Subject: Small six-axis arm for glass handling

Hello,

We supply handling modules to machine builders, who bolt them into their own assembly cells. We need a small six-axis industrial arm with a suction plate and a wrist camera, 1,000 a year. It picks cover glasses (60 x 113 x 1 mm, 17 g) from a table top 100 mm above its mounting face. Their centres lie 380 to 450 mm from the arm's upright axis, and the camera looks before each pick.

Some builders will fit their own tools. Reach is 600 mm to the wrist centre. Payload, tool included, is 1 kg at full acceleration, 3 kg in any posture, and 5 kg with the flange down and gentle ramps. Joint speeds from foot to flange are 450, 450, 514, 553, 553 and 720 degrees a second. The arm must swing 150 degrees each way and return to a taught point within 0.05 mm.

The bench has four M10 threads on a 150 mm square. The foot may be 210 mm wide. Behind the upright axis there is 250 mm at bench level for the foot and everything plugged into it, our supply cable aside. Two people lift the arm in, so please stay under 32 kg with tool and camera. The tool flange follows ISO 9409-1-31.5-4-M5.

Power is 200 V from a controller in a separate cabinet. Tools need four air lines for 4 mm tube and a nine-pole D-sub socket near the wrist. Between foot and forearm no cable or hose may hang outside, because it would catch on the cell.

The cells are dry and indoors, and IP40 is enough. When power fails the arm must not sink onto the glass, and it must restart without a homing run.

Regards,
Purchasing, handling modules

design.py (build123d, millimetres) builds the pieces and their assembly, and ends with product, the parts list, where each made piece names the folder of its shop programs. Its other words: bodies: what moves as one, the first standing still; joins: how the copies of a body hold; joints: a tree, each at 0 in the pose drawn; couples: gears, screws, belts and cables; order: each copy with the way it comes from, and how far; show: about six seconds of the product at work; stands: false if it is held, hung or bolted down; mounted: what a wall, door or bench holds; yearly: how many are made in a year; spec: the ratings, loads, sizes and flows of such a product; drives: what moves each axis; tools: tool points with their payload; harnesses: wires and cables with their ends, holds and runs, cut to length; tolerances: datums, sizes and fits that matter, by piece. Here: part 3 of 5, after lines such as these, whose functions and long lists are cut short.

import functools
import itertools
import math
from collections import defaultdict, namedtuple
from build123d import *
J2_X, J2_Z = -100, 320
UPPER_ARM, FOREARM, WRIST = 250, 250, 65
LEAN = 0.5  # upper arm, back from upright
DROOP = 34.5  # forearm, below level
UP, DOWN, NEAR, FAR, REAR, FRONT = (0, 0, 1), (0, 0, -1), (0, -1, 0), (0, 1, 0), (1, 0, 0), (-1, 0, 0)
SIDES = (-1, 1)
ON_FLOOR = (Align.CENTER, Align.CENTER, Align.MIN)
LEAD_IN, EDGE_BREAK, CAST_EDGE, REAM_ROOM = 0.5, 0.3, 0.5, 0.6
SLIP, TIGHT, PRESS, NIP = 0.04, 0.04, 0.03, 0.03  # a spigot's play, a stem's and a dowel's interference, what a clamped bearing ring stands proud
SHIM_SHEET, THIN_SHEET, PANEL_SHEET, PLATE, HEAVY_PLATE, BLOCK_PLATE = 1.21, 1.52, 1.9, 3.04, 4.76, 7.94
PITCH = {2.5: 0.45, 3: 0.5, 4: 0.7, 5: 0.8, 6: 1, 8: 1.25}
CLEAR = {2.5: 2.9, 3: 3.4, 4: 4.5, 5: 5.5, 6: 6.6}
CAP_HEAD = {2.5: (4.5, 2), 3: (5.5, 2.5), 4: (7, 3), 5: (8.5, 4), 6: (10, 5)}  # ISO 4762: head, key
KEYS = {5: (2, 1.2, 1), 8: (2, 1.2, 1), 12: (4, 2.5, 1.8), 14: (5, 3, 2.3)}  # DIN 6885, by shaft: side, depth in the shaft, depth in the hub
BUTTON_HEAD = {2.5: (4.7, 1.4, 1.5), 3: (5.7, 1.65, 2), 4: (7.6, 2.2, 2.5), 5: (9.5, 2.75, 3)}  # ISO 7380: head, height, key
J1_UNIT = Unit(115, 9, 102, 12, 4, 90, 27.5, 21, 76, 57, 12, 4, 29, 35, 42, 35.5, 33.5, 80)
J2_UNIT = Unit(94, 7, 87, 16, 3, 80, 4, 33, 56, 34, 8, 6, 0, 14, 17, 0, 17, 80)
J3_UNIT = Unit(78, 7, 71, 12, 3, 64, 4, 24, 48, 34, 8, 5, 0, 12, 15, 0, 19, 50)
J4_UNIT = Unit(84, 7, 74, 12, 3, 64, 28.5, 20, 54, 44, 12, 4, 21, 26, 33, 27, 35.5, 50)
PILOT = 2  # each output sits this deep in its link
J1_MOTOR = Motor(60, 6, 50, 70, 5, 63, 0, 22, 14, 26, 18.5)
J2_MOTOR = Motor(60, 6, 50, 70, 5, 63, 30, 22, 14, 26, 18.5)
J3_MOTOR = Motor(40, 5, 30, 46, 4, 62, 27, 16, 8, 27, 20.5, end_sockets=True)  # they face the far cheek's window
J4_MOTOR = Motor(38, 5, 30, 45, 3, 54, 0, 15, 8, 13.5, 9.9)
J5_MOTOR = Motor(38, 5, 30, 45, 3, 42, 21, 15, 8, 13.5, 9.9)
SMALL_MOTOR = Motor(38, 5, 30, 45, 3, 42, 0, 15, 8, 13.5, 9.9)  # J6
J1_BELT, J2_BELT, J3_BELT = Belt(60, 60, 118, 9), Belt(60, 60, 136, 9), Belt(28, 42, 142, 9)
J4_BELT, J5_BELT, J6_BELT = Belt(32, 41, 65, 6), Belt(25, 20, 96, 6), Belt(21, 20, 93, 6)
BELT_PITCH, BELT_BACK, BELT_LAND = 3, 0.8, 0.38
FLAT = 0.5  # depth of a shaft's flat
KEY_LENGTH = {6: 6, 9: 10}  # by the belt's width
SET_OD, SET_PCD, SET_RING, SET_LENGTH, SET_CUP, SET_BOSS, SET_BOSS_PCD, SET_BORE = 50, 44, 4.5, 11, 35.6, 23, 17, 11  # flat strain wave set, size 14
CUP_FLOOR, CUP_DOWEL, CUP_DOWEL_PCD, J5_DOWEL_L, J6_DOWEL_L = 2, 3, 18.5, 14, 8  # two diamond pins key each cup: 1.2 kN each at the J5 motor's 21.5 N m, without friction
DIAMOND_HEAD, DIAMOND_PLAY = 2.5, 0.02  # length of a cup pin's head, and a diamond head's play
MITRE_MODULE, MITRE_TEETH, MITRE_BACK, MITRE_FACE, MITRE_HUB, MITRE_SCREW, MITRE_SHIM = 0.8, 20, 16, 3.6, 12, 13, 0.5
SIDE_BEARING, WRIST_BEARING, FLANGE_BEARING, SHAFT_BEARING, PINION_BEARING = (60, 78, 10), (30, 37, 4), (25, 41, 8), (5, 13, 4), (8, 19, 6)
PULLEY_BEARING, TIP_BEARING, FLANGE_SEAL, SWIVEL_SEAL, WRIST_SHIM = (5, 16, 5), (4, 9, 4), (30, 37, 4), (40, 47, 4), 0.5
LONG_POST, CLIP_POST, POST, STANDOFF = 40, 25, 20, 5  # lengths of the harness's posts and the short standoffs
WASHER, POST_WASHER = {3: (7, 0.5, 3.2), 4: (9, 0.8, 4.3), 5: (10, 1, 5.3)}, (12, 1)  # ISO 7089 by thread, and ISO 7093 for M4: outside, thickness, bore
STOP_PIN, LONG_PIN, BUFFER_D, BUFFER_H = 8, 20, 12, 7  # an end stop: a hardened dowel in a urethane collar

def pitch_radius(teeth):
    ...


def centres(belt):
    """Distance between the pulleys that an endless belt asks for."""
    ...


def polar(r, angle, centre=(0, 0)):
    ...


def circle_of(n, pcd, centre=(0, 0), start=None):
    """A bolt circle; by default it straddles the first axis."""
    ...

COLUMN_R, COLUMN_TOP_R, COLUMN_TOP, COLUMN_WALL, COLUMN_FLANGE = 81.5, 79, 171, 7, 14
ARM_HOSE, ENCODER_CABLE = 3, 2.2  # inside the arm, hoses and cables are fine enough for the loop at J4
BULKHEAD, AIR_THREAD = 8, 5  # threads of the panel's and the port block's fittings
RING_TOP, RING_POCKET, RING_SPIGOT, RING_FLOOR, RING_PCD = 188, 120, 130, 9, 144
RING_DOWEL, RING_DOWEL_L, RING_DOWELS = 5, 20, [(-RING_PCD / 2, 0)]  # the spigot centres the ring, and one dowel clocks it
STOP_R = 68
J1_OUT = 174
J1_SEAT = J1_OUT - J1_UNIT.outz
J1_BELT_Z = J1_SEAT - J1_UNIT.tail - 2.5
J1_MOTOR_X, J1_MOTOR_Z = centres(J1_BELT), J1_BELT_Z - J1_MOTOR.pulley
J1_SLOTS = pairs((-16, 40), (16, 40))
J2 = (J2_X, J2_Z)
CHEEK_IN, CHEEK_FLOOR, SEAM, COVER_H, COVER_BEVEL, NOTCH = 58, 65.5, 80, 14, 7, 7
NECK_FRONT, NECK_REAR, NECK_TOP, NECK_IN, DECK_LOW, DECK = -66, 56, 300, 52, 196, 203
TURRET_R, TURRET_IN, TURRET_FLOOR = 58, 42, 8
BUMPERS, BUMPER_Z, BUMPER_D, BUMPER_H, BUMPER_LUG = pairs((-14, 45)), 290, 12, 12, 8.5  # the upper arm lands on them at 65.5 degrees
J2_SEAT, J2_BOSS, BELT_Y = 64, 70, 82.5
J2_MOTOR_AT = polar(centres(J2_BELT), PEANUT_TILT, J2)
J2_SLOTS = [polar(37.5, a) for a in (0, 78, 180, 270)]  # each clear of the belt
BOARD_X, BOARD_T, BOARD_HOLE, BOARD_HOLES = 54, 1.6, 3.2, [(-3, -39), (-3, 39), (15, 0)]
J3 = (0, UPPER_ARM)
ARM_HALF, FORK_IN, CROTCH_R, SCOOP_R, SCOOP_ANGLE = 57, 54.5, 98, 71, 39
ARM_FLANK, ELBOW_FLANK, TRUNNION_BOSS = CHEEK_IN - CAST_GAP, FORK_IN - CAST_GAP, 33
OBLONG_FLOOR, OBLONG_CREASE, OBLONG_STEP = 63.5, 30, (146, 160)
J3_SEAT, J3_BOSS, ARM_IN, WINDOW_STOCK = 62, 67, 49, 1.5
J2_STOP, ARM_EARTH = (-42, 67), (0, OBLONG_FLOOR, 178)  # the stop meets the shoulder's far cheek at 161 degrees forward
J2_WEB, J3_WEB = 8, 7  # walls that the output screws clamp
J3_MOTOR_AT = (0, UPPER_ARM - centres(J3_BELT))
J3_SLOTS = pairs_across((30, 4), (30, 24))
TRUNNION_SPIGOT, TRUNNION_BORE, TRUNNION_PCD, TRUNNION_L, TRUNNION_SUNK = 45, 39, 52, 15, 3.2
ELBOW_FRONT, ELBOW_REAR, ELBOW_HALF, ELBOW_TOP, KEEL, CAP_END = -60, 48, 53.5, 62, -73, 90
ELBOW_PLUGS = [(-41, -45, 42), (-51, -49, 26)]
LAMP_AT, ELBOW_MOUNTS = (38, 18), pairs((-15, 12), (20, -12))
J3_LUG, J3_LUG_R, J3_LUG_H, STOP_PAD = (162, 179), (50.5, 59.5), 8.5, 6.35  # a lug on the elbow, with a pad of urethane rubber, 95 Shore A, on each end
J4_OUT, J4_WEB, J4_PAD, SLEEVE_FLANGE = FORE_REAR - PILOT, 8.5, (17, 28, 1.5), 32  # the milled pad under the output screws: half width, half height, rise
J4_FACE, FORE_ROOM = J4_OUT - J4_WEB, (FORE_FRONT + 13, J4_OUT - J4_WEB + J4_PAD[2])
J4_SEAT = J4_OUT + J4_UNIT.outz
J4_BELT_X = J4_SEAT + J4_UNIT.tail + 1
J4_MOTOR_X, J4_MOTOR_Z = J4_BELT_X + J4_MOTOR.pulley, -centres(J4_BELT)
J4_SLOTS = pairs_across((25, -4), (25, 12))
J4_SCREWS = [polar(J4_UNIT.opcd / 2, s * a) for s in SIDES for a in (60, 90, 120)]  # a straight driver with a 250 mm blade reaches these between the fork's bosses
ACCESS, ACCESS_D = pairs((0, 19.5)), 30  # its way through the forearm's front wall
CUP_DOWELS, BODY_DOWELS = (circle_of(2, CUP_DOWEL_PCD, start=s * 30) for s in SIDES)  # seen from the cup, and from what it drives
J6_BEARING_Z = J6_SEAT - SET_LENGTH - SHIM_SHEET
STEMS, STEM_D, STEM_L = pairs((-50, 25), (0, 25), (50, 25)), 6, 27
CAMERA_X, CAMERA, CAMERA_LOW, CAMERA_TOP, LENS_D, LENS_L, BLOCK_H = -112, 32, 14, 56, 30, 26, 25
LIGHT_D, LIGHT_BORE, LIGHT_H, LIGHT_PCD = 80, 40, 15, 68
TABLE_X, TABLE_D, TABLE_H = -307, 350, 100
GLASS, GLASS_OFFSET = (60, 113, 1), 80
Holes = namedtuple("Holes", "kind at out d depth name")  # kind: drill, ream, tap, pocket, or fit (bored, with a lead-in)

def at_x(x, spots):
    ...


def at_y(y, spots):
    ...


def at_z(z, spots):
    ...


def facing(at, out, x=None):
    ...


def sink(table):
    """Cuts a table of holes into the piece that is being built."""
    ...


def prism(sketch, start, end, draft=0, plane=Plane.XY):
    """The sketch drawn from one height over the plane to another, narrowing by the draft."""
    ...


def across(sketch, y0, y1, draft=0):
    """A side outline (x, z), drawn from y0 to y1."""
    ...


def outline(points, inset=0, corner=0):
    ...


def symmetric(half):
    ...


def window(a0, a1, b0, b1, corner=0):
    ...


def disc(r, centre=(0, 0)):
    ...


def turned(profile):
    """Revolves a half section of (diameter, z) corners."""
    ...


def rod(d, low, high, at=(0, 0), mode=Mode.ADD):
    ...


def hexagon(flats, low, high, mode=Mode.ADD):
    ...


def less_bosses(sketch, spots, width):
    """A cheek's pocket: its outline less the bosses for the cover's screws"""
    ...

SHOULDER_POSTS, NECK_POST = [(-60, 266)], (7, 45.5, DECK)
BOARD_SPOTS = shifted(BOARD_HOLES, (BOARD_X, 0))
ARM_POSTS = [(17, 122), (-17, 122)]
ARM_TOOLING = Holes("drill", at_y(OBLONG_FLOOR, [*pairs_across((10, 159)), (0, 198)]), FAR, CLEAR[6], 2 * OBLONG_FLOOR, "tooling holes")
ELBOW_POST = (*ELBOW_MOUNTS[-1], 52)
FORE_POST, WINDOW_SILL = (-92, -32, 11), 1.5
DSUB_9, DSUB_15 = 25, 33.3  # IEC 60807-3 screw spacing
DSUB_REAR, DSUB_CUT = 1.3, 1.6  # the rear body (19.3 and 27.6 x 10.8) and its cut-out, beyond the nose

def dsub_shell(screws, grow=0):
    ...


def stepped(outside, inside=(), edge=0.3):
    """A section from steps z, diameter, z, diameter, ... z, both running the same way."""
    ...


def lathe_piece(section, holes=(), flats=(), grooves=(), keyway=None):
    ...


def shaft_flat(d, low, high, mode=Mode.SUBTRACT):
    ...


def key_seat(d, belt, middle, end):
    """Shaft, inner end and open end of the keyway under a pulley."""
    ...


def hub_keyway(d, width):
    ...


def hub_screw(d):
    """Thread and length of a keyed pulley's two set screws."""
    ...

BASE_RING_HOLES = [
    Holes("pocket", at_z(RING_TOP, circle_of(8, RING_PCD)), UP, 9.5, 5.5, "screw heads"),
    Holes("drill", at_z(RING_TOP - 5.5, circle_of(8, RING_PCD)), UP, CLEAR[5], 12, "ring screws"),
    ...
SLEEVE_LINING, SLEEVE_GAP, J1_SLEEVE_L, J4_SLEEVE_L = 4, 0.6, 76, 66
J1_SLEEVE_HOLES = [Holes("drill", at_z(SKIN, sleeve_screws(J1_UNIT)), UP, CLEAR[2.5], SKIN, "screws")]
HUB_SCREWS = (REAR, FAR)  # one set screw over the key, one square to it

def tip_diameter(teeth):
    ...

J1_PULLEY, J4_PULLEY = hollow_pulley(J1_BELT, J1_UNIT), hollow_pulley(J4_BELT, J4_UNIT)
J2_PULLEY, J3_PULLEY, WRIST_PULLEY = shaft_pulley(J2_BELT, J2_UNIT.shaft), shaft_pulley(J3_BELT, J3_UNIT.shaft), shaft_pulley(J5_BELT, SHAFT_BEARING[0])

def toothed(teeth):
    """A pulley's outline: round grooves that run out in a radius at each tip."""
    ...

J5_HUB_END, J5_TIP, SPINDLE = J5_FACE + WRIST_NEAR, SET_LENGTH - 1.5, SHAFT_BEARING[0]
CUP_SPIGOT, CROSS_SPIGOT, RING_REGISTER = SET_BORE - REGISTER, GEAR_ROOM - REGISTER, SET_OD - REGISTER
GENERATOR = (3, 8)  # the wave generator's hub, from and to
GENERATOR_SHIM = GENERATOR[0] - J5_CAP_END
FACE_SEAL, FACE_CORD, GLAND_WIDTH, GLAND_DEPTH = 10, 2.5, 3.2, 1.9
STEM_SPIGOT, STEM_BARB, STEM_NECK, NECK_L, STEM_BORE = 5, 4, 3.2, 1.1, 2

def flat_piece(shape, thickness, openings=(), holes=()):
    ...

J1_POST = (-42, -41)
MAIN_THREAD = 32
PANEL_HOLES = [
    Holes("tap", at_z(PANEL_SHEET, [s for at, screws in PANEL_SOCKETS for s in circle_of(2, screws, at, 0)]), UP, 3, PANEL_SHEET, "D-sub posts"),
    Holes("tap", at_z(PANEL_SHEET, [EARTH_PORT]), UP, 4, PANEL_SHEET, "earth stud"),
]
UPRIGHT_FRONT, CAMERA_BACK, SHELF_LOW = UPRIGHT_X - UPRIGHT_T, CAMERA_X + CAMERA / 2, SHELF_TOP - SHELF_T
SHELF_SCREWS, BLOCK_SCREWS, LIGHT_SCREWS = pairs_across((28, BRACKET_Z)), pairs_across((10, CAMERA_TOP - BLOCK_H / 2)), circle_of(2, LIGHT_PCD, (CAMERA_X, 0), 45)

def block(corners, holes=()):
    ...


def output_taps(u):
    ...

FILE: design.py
def input_taps(u):
    return [Holes("tap", at_z(-u.tail, circle_of(6, u.ipcd)), DOWN, 3, 5, "pulley")] if u.bore else []


def reducer_housing(u):
    """Strain wave unit with its own crossed roller bearing: flange on z = 0, output upward."""
    with BuildPart() as p:
        turned(stepped((-u.depth, u.body - SLIP, 0, u.od, u.ft, u.body - SLIP, u.outz - PILOT - 1), (-u.depth, u.shaft + 0.2, 2, u.outd + 0.2, u.outz - PILOT - 1), LEAD_IN))
        sink([Holes("drill", at_z(u.ft, circle_of(u.n, u.pcd)), UP, CLEAR[u.m], u.ft, "flange")])
    return p.part


def reducer_output(u):
    return lathe_piece(stepped((2.1, u.outd - SLIP, u.outz), (2.1, u.shaft + 0.9, u.outz), LEAD_IN), output_taps(u))


def reducer_input(u):
    if u.bore:
        return lathe_piece(stepped((-u.tail, u.ind - SLIP, -u.depth - 0.1, u.shaft, u.outz - 1), (-u.tail, u.bore, u.outz - 1)), input_taps(u))
    shoulder = 0.5 + J2_PULLEY.width - u.tail
    return lathe_piece(stepped((-u.tail, u.shaft, shoulder, u.ind, -u.depth - 0.5, u.shaft, u.outz - 1)), keyway=key_seat(u.shaft, J2_BELT, shoulder - J2_PULLEY.width / 2, -u.tail))

def motor_section(m):
    """Square body, grooved at its corners for the flange screws."""
    return less_bosses(window(-m.side / 2, m.side / 2, -m.side / 2, m.side / 2), [(*polar(m.pcd / 2, a), a) for a in (45, 135, 225, 315)], CAP_HEAD[m.m][0] + 1.5)


def power_socket(m):
    """Its mouth, and the way that it faces."""
    return ((4, 0, -m.stator - m.brake - m.encoder), DOWN) if m.end_sockets else ((m.side / 2, 0, 8 - m.stator), REAR)


def encoder_reach(m):
    return round(0.37 * m.side) + 1


def encoder_socket(m):
    return ((-6, 0, -m.stator - m.brake - m.encoder), DOWN) if m.end_sockets else ((encoder_reach(m), 0, -m.stator - m.brake - m.encoder / 2), REAR)


POWER_POCKET, ENCODER_POCKET = (10.3, 7.3, 6.2), (10.4, 4.6, 3.2)  # Micro-Fit 2x3, JST GH 7


def socket_pocket(socket, wide, high, depth):
    with Locations(facing(*socket, FAR)):
        Box(wide, high, 2 * depth, mode=Mode.SUBTRACT)


def motor_stator(m):
    """AC servomotor: flange face on z = 0, shaft upward."""
    with BuildPart() as p:
        add(prism(window(-m.side / 2, m.side / 2, -m.side / 2, m.side / 2, 4), 0, -m.flange))
        add(prism(motor_section(m), -m.flange, -m.stator))
        rod(m.pilot, 0, 2.5)
        rod(m.side / 2 + 1, 6 - m.stator, -6, mode=Mode.SUBTRACT)
        rod(m.shaft + 0.1, -m.stator, 2.5, mode=Mode.SUBTRACT)
        sink([Holes("drill", at_z(0, circle_of(4, m.pcd)), UP, CLEAR[m.m], m.flange, "flange")])
        if not m.end_sockets:
            socket_pocket(power_socket(m), *POWER_POCKET)
    return p.part


def motor_rotor(m, belt):
    return lathe_piece(stepped((-m.stator - m.brake - 5, m.shaft, 6.1 - m.stator, m.side / 2, -6.1, m.shaft, m.reach)), keyway=key_seat(m.shaft, belt, m.pulley, m.reach))


def motor_brake(m):
    with BuildPart() as p:
        add(prism(motor_section(m), -m.stator, -m.stator - m.brake))
        rod(m.shaft + 0.4, -m.stator - m.brake, -m.stator, mode=Mode.SUBTRACT)
    return p.part


def motor_encoder(m):
    top, reach = -m.stator - m.brake, encoder_reach(m)
    with BuildPart() as p:
        rod(2 * reach - 2, top - m.encoder, top)
        chamfer(p.edges().sort_by(Axis.Z)[0], 2)
        if m.end_sockets:
            socket_pocket(power_socket(m), *POWER_POCKET)
        else:
            add(prism(window(0, reach, -6.5, 6.5), top - m.encoder / 2 - 4, top - m.encoder / 2 + 4))
        rod(m.shaft + 0.4, top - 6, top, mode=Mode.SUBTRACT)
        socket_pocket(encoder_socket(m), *ENCODER_POCKET)
    return p.part


def pulley_taps(belt, bore):
    tip = tip_diameter(belt.motor) / 2
    return [Holes("tap", [tuple(Vector(out) * tip)], out, hub_screw(bore)[0], tip - bore / 2 + 1, "set screw") for out in HUB_SCREWS]


def motor_pulley(belt, bore):
    """Flanged HTD 3M pulley; it slides over a key, and two set screws hold it."""
    face, rim = belt.width + 0.3, 0.5 if belt.width < 9 else 1.2
    with BuildPart() as p:
        add(prism(toothed(belt.motor), -face / 2, face / 2))
        for low in (-face / 2 - rim, face / 2):
            rod(tip_diameter(belt.motor) + 3, low, low + rim)
        Hole((bore + SLIP / 2) / 2)
        hub_keyway(bore, face)
        sink(pulley_taps(belt, bore))
    return p.part


def belt_point(belt, s, h=0):
    """The point s along the loop, clockwise from the top of the driven pulley, and h outside the pitch line."""
    r1, r2, c = pitch_radius(belt.driven), pitch_radius(belt.motor), centres(belt)
    a = math.asin((r1 - r2) / c)
    run, wrap = c * math.cos(a), r2 * (math.pi - 2 * a)
    if s < run:
        return (r1 + h) * math.sin(a) + s * math.cos(a), (r1 + h) * math.cos(a) - s * math.sin(a)
    if s < run + wrap:
        return polar(r2 + h, math.degrees(math.pi / 2 - a - (s - run) / r2), (c, 0))
    if s < 2 * run + wrap:
        s -= run + wrap
        return c + (r2 + h) * math.sin(a) - s * math.cos(a), -(r2 + h) * math.cos(a) - s * math.sin(a)
    return polar(r1 + h, math.degrees(a - math.pi / 2 - (s - 2 * run - wrap) / r1))


def belt_phases(belt):
    """How far the driven and the motor pulley are turned, so that their grooves take the belt's teeth."""
    teeth = [belt_point(belt, (k + 0.5) * BELT_PITCH) for k in range(belt.teeth)]
    (x1, y1), (x2, y2) = min(teeth), max(teeth)
    return math.degrees(math.atan2(y1, x1)) % (360 / belt.driven), math.degrees(math.atan2(y2, x2 - centres(belt)))


def timing_belt(belt):
    tooth = ((-0.92, 0), (-0.85, 0.55), (-0.38, 1.1), (0.38, 1.1), (0.85, 0.55), (0.92, 0))
    r1, r2, c = pitch_radius(belt.driven) + BELT_BACK, pitch_radius(belt.motor) + BELT_BACK, centres(belt)
    a = 90 - math.degrees(math.asin((r1 - r2) / c))
    with BuildLine() as back:
        Line(polar(r1, a), polar(r2, a, (c, 0)))
        ThreePointArc(polar(r2, a, (c, 0)), (c + r2, 0), polar(r2, -a, (c, 0)))
        Line(polar(r2, -a, (c, 0)), polar(r1, -a))
        ThreePointArc(polar(r1, -a), (-r1, 0), polar(r1, a))
    teeth = Wire.make_polygon([belt_point(belt, (k + 0.5) * BELT_PITCH + u, -BELT_LAND - deep) for k in range(belt.teeth) for u, deep in tooth])
    with BuildPart() as p:
        extrude(Pos(0, 0, -belt.width / 2) * Face(back.wire(), [teeth]), belt.width, UP)
    return p.part


def make_circular_spline():
    return lathe_piece(stepped((0, RING_REGISTER, SET_RING), (0, SET_CUP + 0.2, SET_RING)), [Holes("drill", at_z(SET_RING, circle_of(6, SET_PCD, start=0)), UP, CLEAR[3], SET_RING, "screws")])


def make_flexspline():
    floor = SET_LENGTH - CUP_FLOOR
    holes = [Holes("drill", at_z(SET_LENGTH, circle_of(6, SET_BOSS_PCD, start=0)), UP, CLEAR[3], CUP_FLOOR, "screws"), Holes("ream", at_z(SET_LENGTH, CUP_DOWELS), UP, CUP_DOWEL, CUP_FLOOR, "dowels")]
    return lathe_piece(stepped((0.5, SET_CUP, floor + 0.5, SET_BOSS, SET_LENGTH), (0.5, SET_CUP - 1, floor, SET_BORE, SET_LENGTH), 0.1), holes)


def make_wave_generator():
    with BuildPart() as p:
        turned(stepped((0.5, SET_CUP - 1.2, 5.3, 9, GENERATOR[1]), (0.5, 21, GENERATOR[0], SPINDLE, GENERATOR[1])))
        shaft_flat(SPINDLE, GENERATOR[0] + 0.3, GENERATOR[1] - 0.3, Mode.ADD)
    return p.part


MITRE_TAPS = [Holes("tap", [(MITRE_HUB / 2, 0, MITRE_SCREW)], REAR, 3, 4.5, "set screw")]


def make_mitre_shim():
    return flat_piece(disc(SPINDLE), MITRE_SHIM, [disc(SPINDLE / 2 + SLIP)])


def make_generator_shim():
    return flat_piece(disc(SPINDLE), GENERATOR_SHIM, [disc(SPINDLE / 2 + SLIP)])


def make_wrist_shim():
    return flat_piece(disc(WRIST_BEARING[0] / 2 + 1.5), WRIST_SHIM, [disc(WRIST_BEARING[0] / 2 + SLIP)])


def make_mitre_gear():
    """Apex of the pitch cone at the origin."""
    m, r = MITRE_MODULE, MITRE_MODULE * MITRE_TEETH / 2
    toe, root = 1 - MITRE_FACE / (r * math.sqrt(2)), 1.25 * m / math.sqrt(2)
    flank = symmetric([(0.95, -1.6), (0.88, -0.6), (0.72, 0), (0.53, 0.5), (0.28, 1)])  # half thickness and height, in modules
    heel = [Vector(r + h * m / math.sqrt(2), t * m, r - h * m / math.sqrt(2)) for t, h in flank]
    tooth = Solid.make_loft([Wire.make_polygon([v * k for v in heel]) for k in (toe, 0.99)], ruled=True)
    with BuildPart() as p:
        rim = 2 * (r - root)
        turned([(SPINDLE, toe * (r + root) - 0.1), (toe * rim - 0.17, toe * (r + root) - 0.1), (rim, r + root), (rim, r + 2), (MITRE_HUB, r + 2), (MITRE_HUB, MITRE_BACK), (SPINDLE, MITRE_BACK)])
        with PolarLocations(0, MITRE_TEETH):
            add(tooth)
        sink(MITRE_TAPS)
    return p.part


def ring_lands(bore, outside):
    """Diameters of the inner ring's raceway, its land, and the outer ring's land."""
    return [bore + share * (outside - bore) for share in (0.22, 0.32, 0.68)]


def inner_ring(bore, outside, width):
    race, land, _ = ring_lands(bore, outside)
    return lathe_piece(stepped((0, land, 0.3 * width, race, 0.7 * width, land, width), (0, bore, width), 0.15))


def outer_ring(bore, outside, width):
    """With its seals, and its balls, which run in the inner ring's raceway."""
    race, seal, land = ring_lands(bore, outside)
    return lathe_piece(stepped((0, outside, width), (0, land, 0.3, seal + 0.1, 0.3 * width + SLIP, race + 0.1, 0.7 * width - SLIP, seal + 0.1, width - 0.3, land, width), 0.15))


def lip_seal(bore, outside, width):
    """Its back on z = 0, its lip upward."""
    return lathe_piece([(bore + 1, 0), (outside, 0), (outside, width), (outside - 2, width), (outside - 2, 1), (bore + 3, 1), (bore + 2, width - 1), (bore, width - 1), (bore, width - 1.5)])


def cap_screw(m, length):
    head, key = CAP_HEAD[m]
    with BuildPart() as p:
        turned([(0, -length), (0.76 * m, -length), (m, 0.12 * m - length), (m, 0), (head, 0), (head, 0.9 * m), (head - 0.2 * m, m), (0, m)])
        hexagon(key, 0.45 * m, m, Mode.SUBTRACT)
    return p.part


def button_screw(m, length):
    head, high, key = BUTTON_HEAD[m]
    with BuildPart() as p:
        with BuildSketch(Plane.XZ):
            with BuildLine():
                Polyline((0.65 * key, high), (0, high), (0, -length), (0.38 * m, -length), (m / 2, 0.12 * m - length), (m / 2, 0), (head / 2, 0), (head / 2, 0.15 * high))
                RadiusArc((0.65 * key, high), (head / 2, 0.15 * high), 0.55 * head)
            make_face()
        revolve()
        hexagon(key, 0.35 * high, high, Mode.SUBTRACT)
    return p.part


def set_screw(m, length):
    with BuildPart() as p:
        turned([(0, -length), (0.76 * m, -length), (m, 0.12 * m - length), (m, 0), (0, 0)])
        hexagon(m / 2, -m / 2, 0, Mode.SUBTRACT)
    return p.part


STUD, JACK_STUD, POST_THREAD = 6, 8, {3: 4.2, 4: 8}


def standoff(m, length, stud=STUD):
    with BuildPart() as p:
        hexagon(CAP_HEAD[m][0], 0, length)
        rod(m, -stud, 0)
        rod(m, length - POST_THREAD[m], length, mode=Mode.SUBTRACT)
    return p.part


EARTH_NUT, LOCK_WASHER, LUG = 3.2, 0.5, 0.8


def nut(m, height):
    with BuildPart() as p:
        hexagon(CAP_HEAD[m][0], 0, height)
        Hole(m / 2)
    return p.part


def washer(outside, thickness, bore=WASHER[4][2]):
    return flat_piece(disc(outside / 2), thickness, [disc(bore / 2)])


def dowel(d, length):
    return lathe_piece(stepped((0, d, length), edge=d / 10))


def diamond_pin(d, length, head):
    """Its head bears along y on two lands, 0.4 diameters wide, and is relieved along x."""
    relief = symmetric([(0, -0.9 * d), (0.4 * d, 0), (0, 0.9 * d)])
    with BuildPart() as p:
        turned(stepped((0, d, length - head, d - DIAMOND_PLAY, length), edge=d / 10))
        add(prism(disc(2 * d) - outline(relief), length - head, length), mode=Mode.SUBTRACT)
    return p.part


def parallel_key(side, length):
    """DIN 6885 A, lying along x."""
    with BuildPart() as p:
        with BuildSketch():
            SlotOverall(length, side)
        extrude(amount=side)
        chamfer([edge for face in p.faces().filter_by(Axis.Z) for edge in face.edges()], 0.2)
    return p.part


def make_stop_buffer():
    return lathe_piece(stepped((0, BUFFER_D, BUFFER_H), (0, STOP_PIN - 0.2, BUFFER_H)))


def make_stop_bumper():
    """A domed urethane head on a steel hexagon with a stud."""
    with BuildPart() as p:
        rod(BUMPER_D, 3, BUMPER_H)
        fillet(p.edges().sort_by(Axis.Z)[-1], 4)
        hexagon(10, 0, 3)
        rod(4, -8, 0)
    return p.part


def make_main_connector():
    with BuildPart() as p:
        turned(stepped((-9, MAIN_THREAD, 0, 42, 3, 37, 40), (-9, 0, 28, 29, 40), 1.2))
        add(prism(outline(circle_of(6, 45, start=30), corner=6), 17, 36))
        rod(29, 28, 40, mode=Mode.SUBTRACT)
    return p.part


def make_main_connector_nut():
    with BuildPart() as p:
        hexagon(36, -5, 0)
        Hole(MAIN_THREAD / 2)
    return p.part


def dsub_socket(screws):
    with BuildPart() as p:
        add(prism(window(-screws / 2 - 2.9, screws / 2 + 2.9, -6.2, 6.2, 1), 0, 0.8))
        add([prism(dsub_shell(screws), 0, 6), prism(dsub_shell(screws, DSUB_REAR), -6, 0)])
        sink([Holes("drill", at_z(0.8, circle_of(2, screws, start=0)), UP, 3.1, 0.8, "screws")])
        count = round((screws - 11.2) / 2.77)
        sink([Holes("drill", [((k - (n - 1) / 2) * 2.77, y, 6) for n, y in ((count, 1.42), (count - 1, -1.42)) for k in range(n)], UP, 1.1, 4, "contacts")])
    return p.part


def make_brake_plug():
    """D-sub hood with its two long thumb screws."""
    with BuildPart() as p:
        add(across(outline(symmetric([(20, 5.8), (20, 21), (12, 23), (11, 39)])), -7.5, 7.5))
        add(prism(dsub_shell(DSUB_15, 0.5), 1.2, 6))
        add(prism(dsub_shell(DSUB_15), 1, 6), mode=Mode.SUBTRACT)
        for spot in circle_of(2, DSUB_15, start=0):
            rod(5, 21, 55, spot)
            rod(3, 2.3, 6, spot)
    return p.part


TOOL_PLUG_L = 14


def make_tool_plug():
    with BuildPart() as p:
        add(across(outline(symmetric([(15.4, 5.8), (15.4, 9), (5, TOOL_PLUG_L)])), -6.2, 6.2))
        add(prism(dsub_shell(DSUB_9, 0.5), 1.2, 6))
        add(prism(dsub_shell(DSUB_9), 1, 6), mode=Mode.SUBTRACT)
        for spot in circle_of(2, DSUB_9, start=0):
            rod(3, 2.3, 6, spot)
    return p.part


Clip = namedtuple("Clip", "bore wall width reach m")
ARM_CLIP, BRACKET_CLIP, HARNESS_CLIP, CLIP_BAND = Clip(6.4, 0.8, 6.4, 7.5, 2.5), Clip(5.1, 0.8, 6.4, 7.5, 2.5), Clip(9.5, 2.25, 9, 11, 4), 0.8


def clip_eye(clip):
    return clip.reach, 0, clip.bore / 2 + clip.wall


def p_clip(clip):
    """Its screw on the origin, its eye along y."""
    eye = clip_eye(clip)[::2]
    with BuildPart() as p:
        with BuildSketch(Plane.XZ):
            add([window(-clip.width / 2, clip.reach, 0, 2 * CLIP_BAND), disc(clip.bore / 2 + clip.wall, eye)])
            add(disc(clip.bore / 2, eye), mode=Mode.SUBTRACT)
        extrude(amount=clip.width / 2, both=True)
        Hole(CLEAR[clip.m] / 2)
    return p.part


BULKHEAD_BODY, AIR_BODY, AIR_LEG, BANJO_STUD, FITTING_L = 12, 7, 7, 3.5, 12


def make_air_bulkhead():
    """Miniature push-in bulkhead union, 4 mm tube outside and 3 mm inside: shoulder on z = 0, barrel outward."""
    with BuildPart() as p:
        turned(stepped((-BULKHEAD_BODY, 9, 0, BULKHEAD, FITTING_L), (-BULKHEAD_BODY, ARM_HOSE, -1, 2.5, 1, 4, FITTING_L)))
        hexagon(10, -4, 0)
        rod(ARM_HOSE, -4, -1, mode=Mode.SUBTRACT)
        Hole(1.25)
    return p.part


def make_bulkhead_nut():
    with BuildPart() as p:
        hexagon(10, 0, 3)
        Hole(BULKHEAD / 2)
    return p.part


def make_air_fitting():
    """Round push-in fitting, turned by the hexagon socket in its bore."""
    with BuildPart() as p:
        turned(stepped((-4, AIR_THREAD, 0, 7.8, FITTING_L - 2, 6.6, FITTING_L), (-4, 2, 1, 4, FITTING_L)))
        hexagon(2.5, -4, 1, Mode.SUBTRACT)
    return p.part


def make_air_elbow():
    """Banjo with a barb, on a hollow screw: its gasket on z = 0, its thread upward."""
    leg = (0, -AIR_BODY / 2)
    with BuildPart() as p:
        rod(AIR_BODY, -AIR_BODY, 0)
        hexagon(AIR_BODY, -AIR_BODY - 2.5, -AIR_BODY)
        rod(AIR_THREAD, 0, BANJO_STUD)
        add(across(disc(2.2, leg), 0, -AIR_LEG))
        add(across(disc(1, leg), 0, -AIR_LEG), mode=Mode.SUBTRACT)
        rod(3, 1 - AIR_BODY, BANJO_STUD, mode=Mode.SUBTRACT)
    return p.part


def make_vacuum_fitting():
    with BuildPart() as p:
        hexagon(8, 0, 4)
        rod(7.8, 4, 13)
        rod(5, -4, 0)
        rod(4, 2, 13, mode=Mode.SUBTRACT)
        Hole(1.25)
    return p.part


def blanking_plug(hole):
    return lathe_piece(stepped((-6, hole + 0.6, 0, hole + 2.4, 1), (-6, hole - 3.1, -1, 0, 1)))


def make_lamp():
    with BuildPart() as p:
        rod(11, 0, 14)
        fillet(p.edges().sort_by(Axis.Z)[-1], 4)
        rod(8, -9, 0)
    return p.part


def o_ring(bore, cord):
    with BuildPart() as p:
        Torus((bore + cord) / 2, cord / 2)
    return p.part


def make_suction_cup():
    return lathe_piece([(STEM_NECK, 0), (STEM_D, 0), (5, -3), (STEM_D, -4.5), (STEM_D - 0.8, -4.5), (STEM_BORE, -3.2), (STEM_BORE, -2.5), (STEM_BARB, -2.5), (STEM_BARB, -NECK_L), (STEM_NECK, -NECK_L)])


C_MOUNT = 25.4  # C mount, 1 inch by 32
CAMERA_TAPS = [Holes("tap", at_x(CAMERA_BACK, BLOCK_SCREWS), REAR, 3, 6, "block")]
LIGHT_TAPS = [Holes("tap", at_z(SHELF_LOW, LIGHT_SCREWS), UP, 3, 6, "shelf")]


def make_camera():
    with BuildPart() as p:
        add(block(((CAMERA_X - CAMERA / 2, -CAMERA / 2, CAMERA_LOW), (CAMERA_BACK, CAMERA / 2, CAMERA_TOP)), CAMERA_TAPS))
        rod(C_MOUNT, CAMERA_LOW, CAMERA_LOW + 6, (CAMERA_X, 0), Mode.SUBTRACT)
    return p.part


def make_lens():
    return lathe_piece(stepped((-LENS_L, LENS_D, 0, C_MOUNT, 4), (-LENS_L, LENS_D - 6, 2 - LENS_L, 0, 4), 0.6))


def make_ring_light():
    with BuildPart() as p:
        rod(LIGHT_D, SHELF_LOW - LIGHT_H, SHELF_LOW, (CAMERA_X, 0))
        rod(LIGHT_BORE, SHELF_LOW - LIGHT_H, SHELF_LOW, (CAMERA_X, 0), Mode.SUBTRACT)
        sink(LIGHT_TAPS)
    return p.part


def make_table():
    with BuildPart() as p:
        rod(TABLE_D, 0, TABLE_H)
        rod(TABLE_D - 2 * PANEL_SHEET, 0, TABLE_H - PANEL_SHEET, mode=Mode.SUBTRACT)
    return p.part


def make_workpiece():
    with BuildPart() as p:
        Box(*GLASS, align=ON_FLOOR)
    return p.part


# ================================================================ parts list
PIECES = {}
WHITE_PAINT, WHITE_PLASTIC, LILAC = "#e8e8e8 paint", "#e8e8e8 plastic", "#e3c6de paint"


def made(material, finish, *names, **words):
    for name in names:
        PIECES[name] = {"folder": name.lower().replace(" ", "_"), "material": material, "finish": finish, **words}


def bought(name, what, material, finish, grams, threads=(), **words):
    PIECES[name] = {"bought": what, "material": material, "finish": finish, "grams": grams, **({"threads": list(threads)} if threads else {}), **words}


def thread(male, d, start, end, pitch=None, at=(0, 0)):
    return {"male": male, "d": d, "pitch": pitch or PITCH[d], "from": [*at, start], "to": [*at, end]}


def tapped(table):
    return [{"male": False, "d": h.d, "pitch": PITCH[h.d], "from": list(p), "to": list(Vector(p) - Vector(h.out) * h.depth)} for h in table for p in h.at]


made("aluminium A356", WHITE_PAINT, "Base", "Shoulder", "Upper arm", "Elbow", "Forearm", "Wrist body")
made("aluminium 6061-T6", WHITE_PAINT, "J6 housing")
made("structural steel S355", WHITE_PAINT, "Base ring")
made("aluminium 5052-H32", WHITE_PAINT, "Cheek plate")
made("steel DC01", WHITE_PAINT, "Connector panel", "Bottom plate")
made("ABS V0", WHITE_PLASTIC, "Shoulder cover", "Arm cover", "Forearm cover", "Elbow cap", "Shoulder hood", "Port hood")
made("mild steel S235", "zinc steel", "J1 motor plate", "J2 motor plate", "J3 motor plate", "J4 motor plate", "Wrist motor plate")
made("aluminium 7075-T6", "aluminium", "J1 pulley", "J2 pulley", "J3 pulley", "J4 pulley", "Wrist pulley", "J5 bearing cap", "J6 spacer")
made("steel C45", "blackened steel", "Trunnion", "Flange collar", "J5 hub", "Cross hub", "J5 shaft", "Cross shaft", "Pinion shaft")
made("alloy steel 42CrMo4", "blackened steel", "Tool flange")
made("stainless steel 304", "stainless steel", "Pinion retainer")
made("stainless spring steel 301", "stainless steel", "J6 clamp washer")
made("acetal (POM)", "white plastic", "J1 sleeve", "J4 sleeve", "Trunnion liner")
made("aluminium 6061-T6", "#f5f000 paint", "Suction plate", "Suction lid", "Swivel collar")
made("steel C45", "chrome", "Tool hub")
made("aluminium 6061-T6", "aluminium", "Port block")
made("rubber", "black rubber", "Stop pad")
made("brass C360", "brass", "Suction stem")
made("aluminium 6061-T6", LILAC, "Bracket arm", "Bracket upright", "Light shelf", "Camera block")
made("FR4", "green plastic", "Battery board")

for axis, unit, what, grams in (
    ("J1", J1_UNIT, "hollow unit 25, 80 to 1, 63 N m, bore 29", (1428, 420, 200)),
    ("J2", J2_UNIT, "short unit 25 with input shaft and crossed roller bearing, 80 to 1, 63 N m", (850, 480, 60)),
    ("J3", J3_UNIT, "short unit 20 with input shaft and crossed roller bearing, 50 to 1, 25 N m", (450, 260, 38)),
    ("J4", J4_UNIT, "hollow unit 17, 50 to 1, 16 N m, bore widened to 21, input on shielded bearings without lip seals, starting torque 0.06 N m", (680, 190, 120)),
):
    for part, mass, taps in zip(("housing", "output", "input"), grams, ([], output_taps(unit), input_taps(unit))):
        bought(f"{axis} reducer {part}", f"strain wave reducer, {what}", "alloy steel", "grey steel" if part == "housing" else "bright steel", mass, tapped(taps))
for axis, what in (("J5", "80 to 1, 5.4 N m"), ("J6", "50 to 1, 3.7 N m")):
    for part, mass in (("circular spline", 30), ("flexspline", 12), ("wave generator", 24)):
        bought(f"{axis} {part}", f"strain wave reducer, flat component set 14, {what}", "alloy steel", "bright steel", mass)
for kind, motor, what, grams in (  # grams of stator, rotor, encoder, brake
    ("J1", J1_MOTOR, "400 W, 1.27 N m, 2.5 A, 6000 rpm", (730, 300, 70)),
    ("J2", J2_MOTOR, "400 W, 1.27 N m, 2.5 A, 6000 rpm", (730, 330, 70, 520)),
    ("J3", J3_MOTOR, "150 W, 0.48 N m, 1.6 A, 6500 rpm", (340, 130, 30, 220)),
    ("J4", J4_MOTOR, "100 W, 0.32 N m, 0.9 A, 6000 rpm", (275, 95, 25)),
    ("J5", J5_MOTOR, "50 W, 0.16 N m, 0.6 A, 6000 rpm", (200, 75, 25, 160)),
    ("Small", SMALL_MOTOR, "50 W, 0.16 N m, 0.6 A, 6000 rpm", (200, 70, 25)),
):
    what = f"AC servo motor {motor.side} square, 200 V, {what}, 17 bit absolute encoder" + ", 24 V spring brake" * bool(motor.brake)
    for part, finish, mass in zip(("stator", "rotor", "encoder", "brake"), ("black paint", "bright steel", "red plastic", "zinc steel"), grams):
        bought(f"{kind} motor {part}", what, "PBT-GF30" if part == "encoder" else "steel", finish, mass)
for axis, belt in zip(("J1", "J2", "J3", "J4", "J5", "J6"), (J1_BELT, J2_BELT, J3_BELT, J4_BELT, J5_BELT, J6_BELT)):
    bought(f"{axis} belt", f"timing belt round-tooth 3 mm, {belt.width} wide, endless, {belt.teeth * BELT_PITCH} long, {belt.teeth} teeth", "rubber", "black rubber", round(belt.teeth * belt.width / 150, 1), flexible=True)
for belt, motor, grams in ((J1_BELT, J1_MOTOR, 74), (J3_BELT, J3_MOTOR, 15), (J4_BELT, J4_MOTOR, 12), (J5_BELT, J5_MOTOR, 7), (J6_BELT, SMALL_MOTOR, 4.5)):
    bought(f"Motor pulley {belt.motor}T", f"timing pulley HTD 3M, {belt.motor} teeth, {belt.width} mm belt, flanged, bore {motor.shaft} with keyway", "aluminium 6061", "aluminium", grams, tapped(pulley_taps(belt, motor.shaft)))
for name, what, grams in (
    ("Side bearing", "thin section ball bearing 6812-2RS, 60 x 78 x 10, 11.4 kN", (40, 65)),
    ("Wrist bearing", "thin section ball bearing 6706-2RS, 30 x 37 x 4", (3, 5)),
    ("Flange bearing", "sealed slim crossed roller ring, bore 25, outside 41, 8 wide, 3.83 kN", (16, 30)),
    ("Shaft bearing", "BEARING 695", (0.8, 1.6)),
    ("Pinion bearing", "BEARING 698", (2.5, 4.7)),
    ("Pulley bearing", "BEARING 625", (1.5, 3.3)),
    ("Tip bearing", "BEARING 684", (0.3, 0.7)),
):
    for ring, mass in zip(("inner", "outer"), grams):
        bought(f"{name} {ring} ring", what, "bearing steel", "bright steel", mass)
for name, m, length, stud in (("Long tie post", 4, LONG_POST, STUD), ("Clip post", 4, CLIP_POST, STUD), ("Tie post", 4, POST, STUD), ("Standoff", 3, STANDOFF, STUD), ("Jack screw", 3, STANDOFF, JACK_STUD)):
    bought(name, f"male-female hexagon standoff M{m} x {length} + {stud}, brass", "brass", "nickel", round(length * m * m / 48, 1), [thread(True, m, 0, -stud), thread(False, m, length, length - POST_THREAD[m])])
bought("Mitre gear", "mitre bevel gear, module 0.8, 20 teeth, hardened, bore 5", "steel", "bright steel", 8, tapped(MITRE_TAPS))
bought("Mitre shim", "shim ring 5 x 10 x 0.5, steel, DIN 988", "steel", "bright steel", 0.2)
bought("Generator shim", "shim ring 5 x 10 x 0.2, steel, DIN 988", "steel", "bright steel", 0.1)
bought("Wrist shim", "precision shim ring 30 x 33 x 0.5, steel, graded in steps of 0.01", "steel", "bright steel", 0.6)
for name, seal in (("Flange seal", FLANGE_SEAL), ("Upper swivel seal", SWIVEL_SEAL), ("Lower swivel seal", SWIVEL_SEAL)):
    bought(name, "rotary shaft seal {} x {} x {}, springless single lip, NBR".format(*seal), "rubber NBR", "black rubber", 3)
bought("Stop pin", f"hardened dowel pin ISO 8734, {STOP_PIN} m6 x {LONG_PIN}", "bearing steel", "bright steel", 7.8)
bought("Stop buffer", f"urethane collar {STOP_PIN} x {BUFFER_D} x {BUFFER_H}, 90 Shore A", "TPU", "#e8e8e8 rubber", 0.5)
bought("Stop bumper", f"domed urethane stop bumper {BUMPER_D} x {BUMPER_H}, 90 Shore A, on a steel M4 stud", "TPU", "#e8e8e8 rubber", 4, [thread(True, 4, 0, -8)])
bought("Access plug", f"push-in blanking plug for a {ACCESS_D} mm hole", "rubber EPDM", "#e8e8e8 rubber", 3)
bought("Main connector", "hybrid circular panel connector M32: 18 power contacts 250 V 8 A, an earthed row of 12, 38 signal contacts 2 A, with leads", "aluminium", WHITE_PAINT, 120, [thread(True, MAIN_THREAD, 0, -9, 1.5)])
bought("Main connector nut", "panel nut M32 x 1.5", "brass", "nickel", 13, [thread(False, MAIN_THREAD, 0, -5, 1.5)])
bought("User socket", "D-sub socket, 9 poles, solder cups", "steel", "nickel", 6)
bought("Brake socket", "D-sub socket, 15 poles, solder cups", "steel", "nickel", 8)
bought("Brake plug", "D-sub bridging plug, 15 poles, hood with thumb screws", "ABS", WHITE_PLASTIC, 28, [thread(True, 3, 5.8, 2.3, at=spot) for spot in circle_of(2, DSUB_15, start=0)])
bought("Tool plug", "D-sub plug, 9 poles, low hood with screws", "ABS", WHITE_PLASTIC, 9, [thread(True, 3, 5.8, 2.3, at=spot) for spot in circle_of(2, DSUB_9, start=0)])
for name, clip in (("Cable clip", ARM_CLIP), ("Small cable clip", BRACKET_CLIP)):
    bought(name, f"nylon P-clip {clip.bore} mm, band {clip.width} wide", "PA6", WHITE_PLASTIC, 0.2)
bought("Harness clip", f"P-clip 10 mm, band {HARNESS_CLIP.width} wide, rubber-lined steel, M4", "steel", "zinc steel", 5)
bought("Air bulkhead", "miniature push-in bulkhead union M8 x 0.75, reducing from 4 to 3 mm tube, 10 bar", "brass", "nickel", 6, [thread(True, BULKHEAD, 0, 8, 0.75)])
bought("Air fitting", "push-in fitting M5, 4 mm tube, round body with inner hexagon, gasket, 10 bar", "brass", "nickel", 2.5, [thread(True, AIR_THREAD, 0, -4)])
bought("Air elbow", "miniature banjo elbow, M5 male with gaskets to a barb for 3 x 2.1 tube, 10 bar", "brass", "nickel", 3, [thread(True, AIR_THREAD, 0, BANJO_STUD)])
bought("Bulkhead nut", "panel nut M8 x 0.75", "brass", "nickel", 1, [thread(False, BULKHEAD, 0, 3, 0.75)])
bought("Vacuum fitting", "push-in fitting M5 for 4 mm vacuum tube, short", "brass", "nickel", 3, [thread(True, 5, 0, -4)])
bought("Lamp", "pilot lamp M8, LED, 24 V 20 mA, with leads", "PC", WHITE_PLASTIC, 4, [thread(True, 8, 0, -9)])
bought("Blanking plug", "push-in blanking plug for a 6.6 mm hole", "rubber EPDM", "#e8e8e8 rubber", 0.3)
bought("Suction cup", "push-on vacuum cup 6 mm, nitrile", "rubber NBR", "#d8d820 rubber", 0.1)
bought("Camera", "machine vision camera, C mount, balanced video output, 12 V 2 W, with lead", "aluminium", "#b0306a paint", 80, [*tapped(CAMERA_TAPS), thread(False, C_MOUNT, CAMERA_LOW, CAMERA_LOW + 6, 0.794, (CAMERA_X, 0))])
bought("Lens", "C mount lens 16 mm f/1.4", "aluminium", "#0a0a60 paint", 45, [thread(True, C_MOUNT, 0, 4, 0.794)])
bought("Ring light", "ring light 80 mm, LED, 24 V 4 W, with lead", "aluminium", "black paint", 110, tapped(LIGHT_TAPS))
bought("Table", "round work table 350 x 100", "aluminium", "#009400 paint", 1040, prop=True)
bought("Workpiece", "cover glass 60 x 113 x 1", "glass", "#f50000 paint", 17, prop=True)
bought("Post washer", "large washer ISO 7093, 4.3 x 12 x 1, steel", "steel", "zinc steel", 0.8)
bought("Earth lock washer", "serrated lock washer DIN 6798 A 4.3", "spring steel", "zinc steel", 0.14)
for name, standard in (("Earth screw", "ISO7380 M4x8"), *((f"Washer M{m}", f"ISO7089 M{m}") for m in WASHER), ("Earth stud", "ISO7380 M4x12"), ("Earth nut", "ISO4032 M4")):
    PIECES[name] = {"bought": standard}
PIECES["Face seal"] = {"bought": f"ORING {FACE_SEAL}x{FACE_CORD}", "material": "rubber NBR"}

# ================================================================ places, bodies and order of assembly
WORLD = Location()
UPPER = Pos(J2_X, 0, J2_Z) * Rot(0, LEAN, 0)
ARM = UPPER * Pos(0, 0, UPPER_ARM) * Rot(0, -DROOP - LEAN, 0)
HAND = ARM * Pos(-FOREARM, 0, 0) * Rot(0, DROOP, 0)
FRAME = {"base": WORLD, "shoulder": WORLD, "upper arm": UPPER, "elbow": ARM, "forearm": ARM, "wrist": HAND, "flange": HAND}
PLACES, BODIES, JOINS, JOINTS, COUPLES, MOTORS = defaultdict(list), defaultdict(list), [], [], [], {}
BENCH = [[]]  # the order, and on top of it the sub-assemblies that are being built


def spot_of(frame, point):
    return [round(v, 4) for v in (frame * Pos(*point)).position]


def way_of(frame, direction):
    return [round(v, 6) for v in (frame * Pos(*direction)).position - frame.position]


def fit(piece, body, *places):
    names = [f"{piece}-{len(PLACES[piece]) + k + 1}" for k in range(len(places))]
    PLACES[piece] += places
    BODIES[body] += names
    return names


def put(names, frame=None, way=UP, travel=30, **words):
    BENCH[-1].append({"put": names, **({"from": way_of(frame, way), "travel": travel} if frame else {}), **words})
    return names


def path_of(frame, *moves):
    return [way_of(frame, Vector(way) * travel) for way, travel in moves]


def start_group(names):
    BENCH.append([])
    return put(names)


def put_group(name, frame, way, travel):
    steps = BENCH.pop()
    BENCH[0].append({"group": name, "steps": steps})
    put([f"@{name}"], frame, way, travel)


def join(a, b, how="press"):
    JOINS.append([a[0], b[0], how])


def screws(m, length, body, frame, spots, out, kind="Cap", way_in=()):
    """Class 10.9, set screws 45H; each goes in with medium-strength thread locker."""
    name = f"{kind} screw M{m}x{length}"
    PIECES[name] = {"bought": f"{dict(Cap='ISO4762', Button='ISO7380', Set='ISO4026')[kind]} M{m}x{length}", "finish": "zinc steel"}
    names, travel = fit(name, body, *[frame * facing(p, out) for p in spots]), 3 * length if kind == "Set" else length + 1
    return put(names, path=path_of(frame, (out, travel)) + way_in) if way_in else put(names, frame, out, travel)


def set_on_flat(body, frame):
    screws(3, 4, body, frame, [(SPINDLE / 2 - FLAT + 4, 0, 0)], REAR, "Set")


def keyed_on(piece, body, frame, shaft, belt):
    """Lays a key in the shaft, slides a pulley over it and locks it."""
    (side, depth, _), length, (m, screw) = KEYS[shaft], KEY_LENGTH[belt.width], hub_screw(shaft)
    name = f"Key {side}x{length}"
    bought(name, f"parallel key DIN6885 A {side} x {side} x {length}, steel C45", "steel C45", "bright steel", round(0.007 * side * side * length, 1))
    put(fit(name, body, frame * facing((shaft / 2 - depth, 0, 0), REAR, UP)), frame)
    pulley = put(fit(piece, body, frame), frame)
    for out, r in zip(HUB_SCREWS, (shaft / 2 - depth + side, shaft / 2)):
        screws(m, screw, body, frame, [tuple(Vector(out) * (r + screw))], out, "Set")
    return pulley


def dowels(d, length, body, seat, frame, ends, out):
    """Presses hardened dowels into a piece, until their outer ends stand at the given places."""
    name = f"Dowel {d}x{length}"
    bought(name, f"hardened dowel pin ISO 8734, {d} m6 x {length}", "bearing steel", "bright steel", round(0.0061 * d * d * length, 1))
    for pin in put(fit(name, body, *[frame * facing(p, out) * Pos(0, 0, -length) for p in ends]), frame, out):
        join([pin], seat)


def diamond_pins(d, length, body, seat, frame, ends, out):
    """Presses diamond pins in round a spigot, each relieved toward it: the spigot centres, and the lands take the torque."""
    name = f"Diamond pin {d}x{length}"
    bought(name, f"hardened locating pin, shank {d} m6, diamond head {d - DIAMOND_PLAY}, {length} long", "bearing steel", "bright steel", round(0.0055 * d * d * length, 1))
    for pin in put(fit(name, body, *[frame * facing(p, out, (*p[:2], 0)) * Pos(0, 0, -length) for p in ends]), frame, out):
        join([pin], seat)


def hinge(name, on, moves, frame, axis=UP, **words):
    JOINTS.append({"name": name, "type": "hinge", "on": on, "moves": moves, "at": spot_of(frame, (0, 0, 0)), "axis": way_of(frame, axis), **words})


def bearing(name, place, inner_body, outer_body):
    return fit(f"{name} inner ring", inner_body, place), fit(f"{name} outer ring", outer_body, place)

def end_stop(body, link, place):
    """Presses a dowel into a link, and a collar on it."""
    pin = put(fit("Stop pin", body, place * Pos(0, 0, BUFFER_H - LONG_PIN)), place)
    join(pin, link)
    join(put(fit("Stop buffer", body, place), place), pin)


def belt_plane(link, driven, motor, out):
    """Frame of a belt: on the driven pulley, x toward the motor, z the way the motor's shaft points."""
    return FRAME[link] * facing(driven, out, Vector(motor) - Vector(driven))


def motor_drive(axis, link, kind, motor, belt, plane, seat, socket, plate, thickness, slots, plate_screw, wheel, wheel_joint, way, travel):
    """Builds a motor onto its plate, sets it into the link and lays the belt."""
    rotor_body, case = f"{axis} motor", seat * Rot(0, 0, socket)
    on_shaft = plane * Pos(centres(belt), 0, 0) * Rot(0, 0, belt_phases(belt)[1])
    stator, encoder = fit(f"{kind} motor stator", link, case), fit(f"{kind} motor encoder", link, case)
    rotor = fit(f"{kind} motor rotor", rotor_body, on_shaft * Pos(0, 0, -motor.pulley))
    start_group(stator + rotor + encoder + (fit(f"{kind} motor brake", link, case) if motor.brake else []))
    put(fit(plate, link, seat), seat)
    screws(motor.m, 2 * motor.m + 2, link, seat, at_z(-motor.flange, circle_of(4, motor.pcd)), DOWN)
    pulley = keyed_on(f"Motor pulley {belt.motor}T", rotor_body, on_shaft, motor.shaft, belt)
    put_group(f"{axis} motor unit", seat, way, travel)
    (m, length), face = plate_screw, thickness if way == UP else 0
    for x, y in slots:
        put(fit(f"Washer M{m}", link, seat * facing((x, y, face), way)), seat, way, length)  # it bridges the slot
        screws(m, length, link, seat, [(x, y, face + way[2] * WASHER[m][1])], way)
    band = put(fit(f"{axis} belt", link, plane), in_place="wound")  # endless: it slips over the pulleys before the motor plate is drawn tight
    hinge(rotor_body, link, rotor_body, on_shaft)
    COUPLES.append({"follows": rotor_body, "drive": wheel_joint, "between": pulley + wheel, "belt": band[0]})
    MOTORS[axis] = (motor, case, stator[0], rotor[0], encoder[0])


def reducer(axis, on, moves, place, spun, joint_axis):
    """A bought unit: housing on one link, output on the next, the input on a hinge of its own."""
    unit = {"J1": J1_UNIT, "J2": J2_UNIT, "J3": J3_UNIT, "J4": J4_UNIT}[axis]
    output, shaft = fit(f"{axis} reducer output", moves, place), fit(f"{axis} reducer input", f"{axis} input", spun)
    hinge(f"{axis} input", on, f"{axis} input", place, joint_axis)
    COUPLES.append({"follows": f"{axis} input", "drive": axis, "ratio": -unit.ratio, "between": shaft + output, "unit": True})
    return fit(f"{axis} reducer housing", on, place) + output + shaft


def tie_posts(piece, body, *places):
    """Each post has a large washer for a head, which keeps its tie on."""
    posts, ends = put(fit(piece, body, *places), places[0], UP, STUD), [place * Pos(0, 0, POST if piece == "Tie post" else LONG_POST) for place in places]
    put(fit("Post washer", body, *ends), ends[0], UP, 8)
    for end in ends:
        screws(4, 8, body, end, [(0, 0, POST_WASHER[1])], UP, "Button")
    return posts


def clip_on_post(piece, length, body, place, way_in):
    """A rubber-lined clip that grips the harness; returns it with its place."""
    put(fit(piece, body, place), place, UP, STUD)
    end = place * Pos(0, 0, length)
    clip = put(fit("Harness clip", body, end), end, UP, 8)
    screws(4, 8, body, end, [(0, 0, 2 * CLIP_BAND)], UP, "Button", way_in)
    return clip[0], end


def fork_joint(axis, on, moves, unit, belt, plane, seat, half, web, lengths):
    """J2 and J3: the reducer goes in through the near cheek, bearing and trunnion through the far one."""
    centre = FRAME[moves]
    place = Location(centre.position) * Location((0, 0, 0), FRAME[on].orientation) * facing((0, -seat - unit.ft, 0), FAR)
    turned_place = centre * facing((0, -seat - unit.ft, 0), FAR)
    wheel_place = plane * Rot(0, 0, belt_phases(belt)[0])
    put(reducer(axis, on, moves, place, wheel_place * Pos(0, 0, seat + unit.ft - BELT_Y) * Rot(180, 0, 0), UP), place, DOWN, 60)
    PLACES[f"{axis} reducer output"] = [turned_place]
    screws(unit.m, lengths[0], on, place, at_z(0, circle_of(unit.n, unit.pcd)), DOWN)
    screws(unit.om, lengths[1], moves, turned_place, at_z(unit.outz + web, circle_of(unit.on, unit.opcd)), UP)
    face = centre * facing((0, half, 0), FAR)
    trunnion = start_group(fit("Trunnion", moves, face))
    inner, outer = bearing("Side bearing", face * Pos(0, 0, TRUNNION_L - 2 - SIDE_BEARING[2]), moves, on)
    join(put(inner + outer, face, DOWN), trunnion)
    put_group(f"{axis} trunnion unit", face, UP, 40)  # the outer ring floats in the cheek; the reducer's bearing locates the link
    screws(3, 20, moves, face, at_z(TRUNNION_L - TRUNNION_SUNK, circle_of(6, TRUNNION_PCD, start=0)), UP)
    join(put(fit("Trunnion liner", moves, face), face), trunnion)
    return keyed_on(f"{axis} pulley", f"{axis} input", wheel_place, unit.shaft, belt)


J3_NOW, J5_NOW = -DROOP - LEAN, DROOP - 90
hinge("J1", "base", "shoulder", Pos(0, 0, J1_OUT), range=[-170, 170])
hinge("J2", "shoulder", "upper arm", UPPER, FAR, range=[-160 - LEAN, 65 - LEAN])
hinge("J3", "upper arm", "elbow", ARM, FAR, range=[-51 - J3_NOW, 225 - J3_NOW])
hinge("J4", "elbow", "forearm", ARM * Pos(J4_OUT, 0, 0), FRONT, range=[-200, 200])
hinge("J5", "forearm", "wrist", HAND, FAR, range=[-107 - J5_NOW, 10 - J5_NOW])  # the limits with this tool: within them the suction plate, however J6 stands, and the camera bracket clear the forearm
hinge("J6", "wrist", "flange", HAND * Pos(0, 0, J6_BEARING_Z), DOWN, range=[-360, 360])

# ---- base and J1
dowels(RING_DOWEL, RING_DOWEL_L, "base", put(fit("Base", "base", WORLD)), WORLD, at_z(COLUMN_TOP + RING_DOWEL_L / 2, RING_DOWELS), UP)
plane = belt_plane("base", (0, 0, J1_BELT_Z), (J1_MOTOR_X, 0, J1_BELT_Z), UP)
place, spin = Pos(0, 0, J1_SEAT), Rot(0, 0, belt_phases(J1_BELT)[0])
ring = start_group(fit("Base ring", "base", WORLD))
end_stop("base", ring, Pos(STOP_R, 0, RING_TOP))
put(reducer("J1", "base", "shoulder", place, place * spin, UP), WORLD, UP, 80)
screws(J1_UNIT.m, 16, "base", place, at_z(J1_UNIT.ft, circle_of(J1_UNIT.n, J1_UNIT.pcd)), UP)
wheel = put(fit("J1 pulley", "J1 input", plane * spin), WORLD, DOWN)
screws(3, 12, "J1 input", plane * spin, at_z(-J1_PULLEY.width / 2, circle_of(6, J1_UNIT.ipcd)), DOWN)
put_group("J1 gear unit", WORLD, UP, 80)
screws(5, 20, "base", WORLD, BASE_RING_HOLES[1].at, UP)
seat = Pos(J1_MOTOR_X, 0, J1_MOTOR_Z)
motor_drive("J1", "base", "J1", J1_MOTOR, J1_BELT, plane, seat, 180, "J1 motor plate", HEAVY_PLATE, J1_SLOTS, (5, 16), wheel, "J1 input", DOWN, 130)
BASE_POST = tie_posts("Long tie post", "base", seat * facing((*J1_POST, 0), DOWN))

# ---- shoulder and J2
put(fit("Shoulder", "shoulder", WORLD), WORLD, UP, 40)
screws(J1_UNIT.om, 16, "shoulder", WORLD, at_z(J1_OUT + TURRET_FLOOR, circle_of(J1_UNIT.on, J1_UNIT.opcd)), UP)
put(fit("J1 sleeve", "shoulder", Pos(0, 0, J1_OUT + TURRET_FLOOR)), WORLD, UP, 90)
screws(2.5, 8, "shoulder", Pos(0, 0, J1_OUT + TURRET_FLOOR), J1_SLEEVE_HOLES[0].at, UP, "Button")
put(fit("Stop bumper", "shoulder", *[Pos(p) for p in at_z(BUMPER_Z, BUMPERS)]), WORLD, UP, 10)
NECK_TIE = tie_posts("Tie post", "shoulder", Pos(NECK_POST))
UPPER_LINK = start_group(fit("Upper arm", "upper arm", UPPER))
end_stop("upper arm", UPPER_LINK, UPPER * facing(*at_y(ARM_FLANK, [J2_STOP]), FAR))
put_group("upper arm with its stop", WORLD, UP, 130)
plane = belt_plane("shoulder", *at_y(-BELT_Y, [J2, J2_MOTOR_AT]), NEAR)
wheel = fork_joint("J2", "shoulder", "upper arm", J2_UNIT, J2_BELT, plane, J2_SEAT, ARM_HALF, J2_WEB, (12, 20))
motor_drive("J2", "shoulder", "J2", J2_MOTOR, J2_BELT, plane, facing(*at_y(-J2_SEAT, [J2_MOTOR_AT]), NEAR), 0, "J2 motor plate", HEAVY_PLATE, J2_SLOTS, (4, 12), wheel, "J2 input", UP, 140)
SHOULDER_POST = tie_posts("Tie post", "shoulder", *[facing(p, FAR) for p in at_y(CHEEK_FLOOR, SHOULDER_POSTS)])
put(fit("Standoff", "shoulder", *[Pos(p) for p in at_z(DECK, BOARD_SPOTS)]), WORLD, UP, 8)
put(fit("Battery board", "shoulder", Pos(BOARD_X, 0, DECK + STANDOFF)), path=path_of(WORLD, (UP, 4), (REAR, 60)))
screws(3, 5, "shoulder", WORLD, at_z(DECK + STANDOFF + BOARD_T, BOARD_SPOTS), UP, "Button")

# ---- elbow and J3
for s in SIDES:
    for plug in put(fit("Blanking plug", "upper arm", *[UPPER * facing((x, s * y, z), (0, s, 0)) for x, y, z in ARM_TOOLING.at]), WORLD, (0, s, 0)):
        join([plug], UPPER_LINK)
ELBOW_LINK = start_group(fit("Elbow", "elbow", ARM))
for s, angle in zip(SIDES, J3_LUG):
    lug_end = ARM * Rot(0, -angle, 0) * facing((sum(J3_LUG_R) / 2, ELBOW_FLANK + J3_LUG_H / 2, 0), (0, 0, s))
    join(put(fit("Stop pad", "elbow", lug_end), lug_end, UP, 10), ELBOW_LINK, "glue")
put_group("elbow with its stop", ARM, FRONT, 160)
plane = belt_plane("upper arm", *at_y(-BELT_Y, [J3, J3_MOTOR_AT]), NEAR)
wheel = fork_joint("J3", "upper arm", "elbow", J3_UNIT, J3_BELT, plane, J3_SEAT, ELBOW_HALF, J3_WEB, (14, 16))
motor_drive("J3", "upper arm", "J3", J3_MOTOR, J3_BELT, plane, UPPER * facing(*at_y(-J3_SEAT, [J3_MOTOR_AT]), NEAR), 270, "J3 motor plate", HEAVY_PLATE, J3_SLOTS, (4, 12), wheel, "J3 input", UP, 130)
ARM_POST = tie_posts("Tie post", "upper arm", *[UPPER * facing(p, FAR) for p in at_y(OBLONG_FLOOR, ARM_POSTS)])

# ---- forearm and J4
plane = belt_plane("elbow", (J4_BELT_X, 0, 0), (J4_BELT_X, 0, J4_MOTOR_Z), FRONT)
place, spin = ARM * facing((J4_SEAT, 0, 0), FRONT, DOWN), Rot(0, 0, belt_phases(J4_BELT)[0])
start_group(reducer("J4", "elbow", "forearm", place, place * spin, UP))
PLACES["J4 reducer output"] = [place * Rot(0, 0, 180 / J4_UNIT.on)]
wheel = put(fit("J4 pulley", "J4 input", plane * spin), ARM, REAR)
screws(3, 8, "J4 input", plane * spin, at_z(-J4_PULLEY.width / 2, circle_of(6, J4_UNIT.ipcd)), DOWN)
put_group("J4 gear unit", ARM, FRONT, 70)
screws(J4_UNIT.m, 12, "elbow", place, at_z(J4_UNIT.ft, circle_of(J4_UNIT.n, J4_UNIT.pcd)), UP)
motor_drive("J4", "elbow", "J4", J4_MOTOR, J4_BELT, plane, ARM * facing((J4_MOTOR_X, 0, J4_MOTOR_Z), FRONT, NEAR), 90, "J4 motor plate", PLATE, J4_SLOTS, (3, 10), wheel, "J4 input", DOWN, 70)
ELBOW_CLIP = clip_on_post("Tie post", POST, "elbow", ARM * facing(ELBOW_POST, DOWN, (*polar(1, 25), 0)), path_of(ARM, (DOWN, 14), (REAR, 60)))
put(fit("Lamp", "elbow", ARM * Pos(*LAMP_AT, ELBOW_TOP)), ARM)
screws(5, 6, "elbow", ARM, ELBOW_PLUGS, NEAR, "Button")
FORE_LINK = start_group(fit("Forearm", "forearm", ARM))
join(put(fit("J4 sleeve", "forearm", ARM * facing((J4_OUT, 0, 0), FRONT)), ARM, REAR), FORE_LINK)
put_group("forearm with its sleeve", ARM, FRONT, J4_SLEEVE_L + 10)
put(fit("Washer M4", "forearm", *[ARM * facing(p, FRONT) for p in at_x(J4_FACE, J4_SCREWS)]), path=path_of(ARM, (FRONT, 65), (FAR, 70)))
screws(J4_UNIT.om, 16, "forearm", ARM, at_x(J4_FACE - WASHER[J4_UNIT.om][1], J4_SCREWS), FRONT)
FORE_CLIP = clip_on_post("Clip post", CLIP_POST, "forearm", ARM * facing(FORE_POST, FAR, DOWN), path_of(ARM, (FAR, 60)))
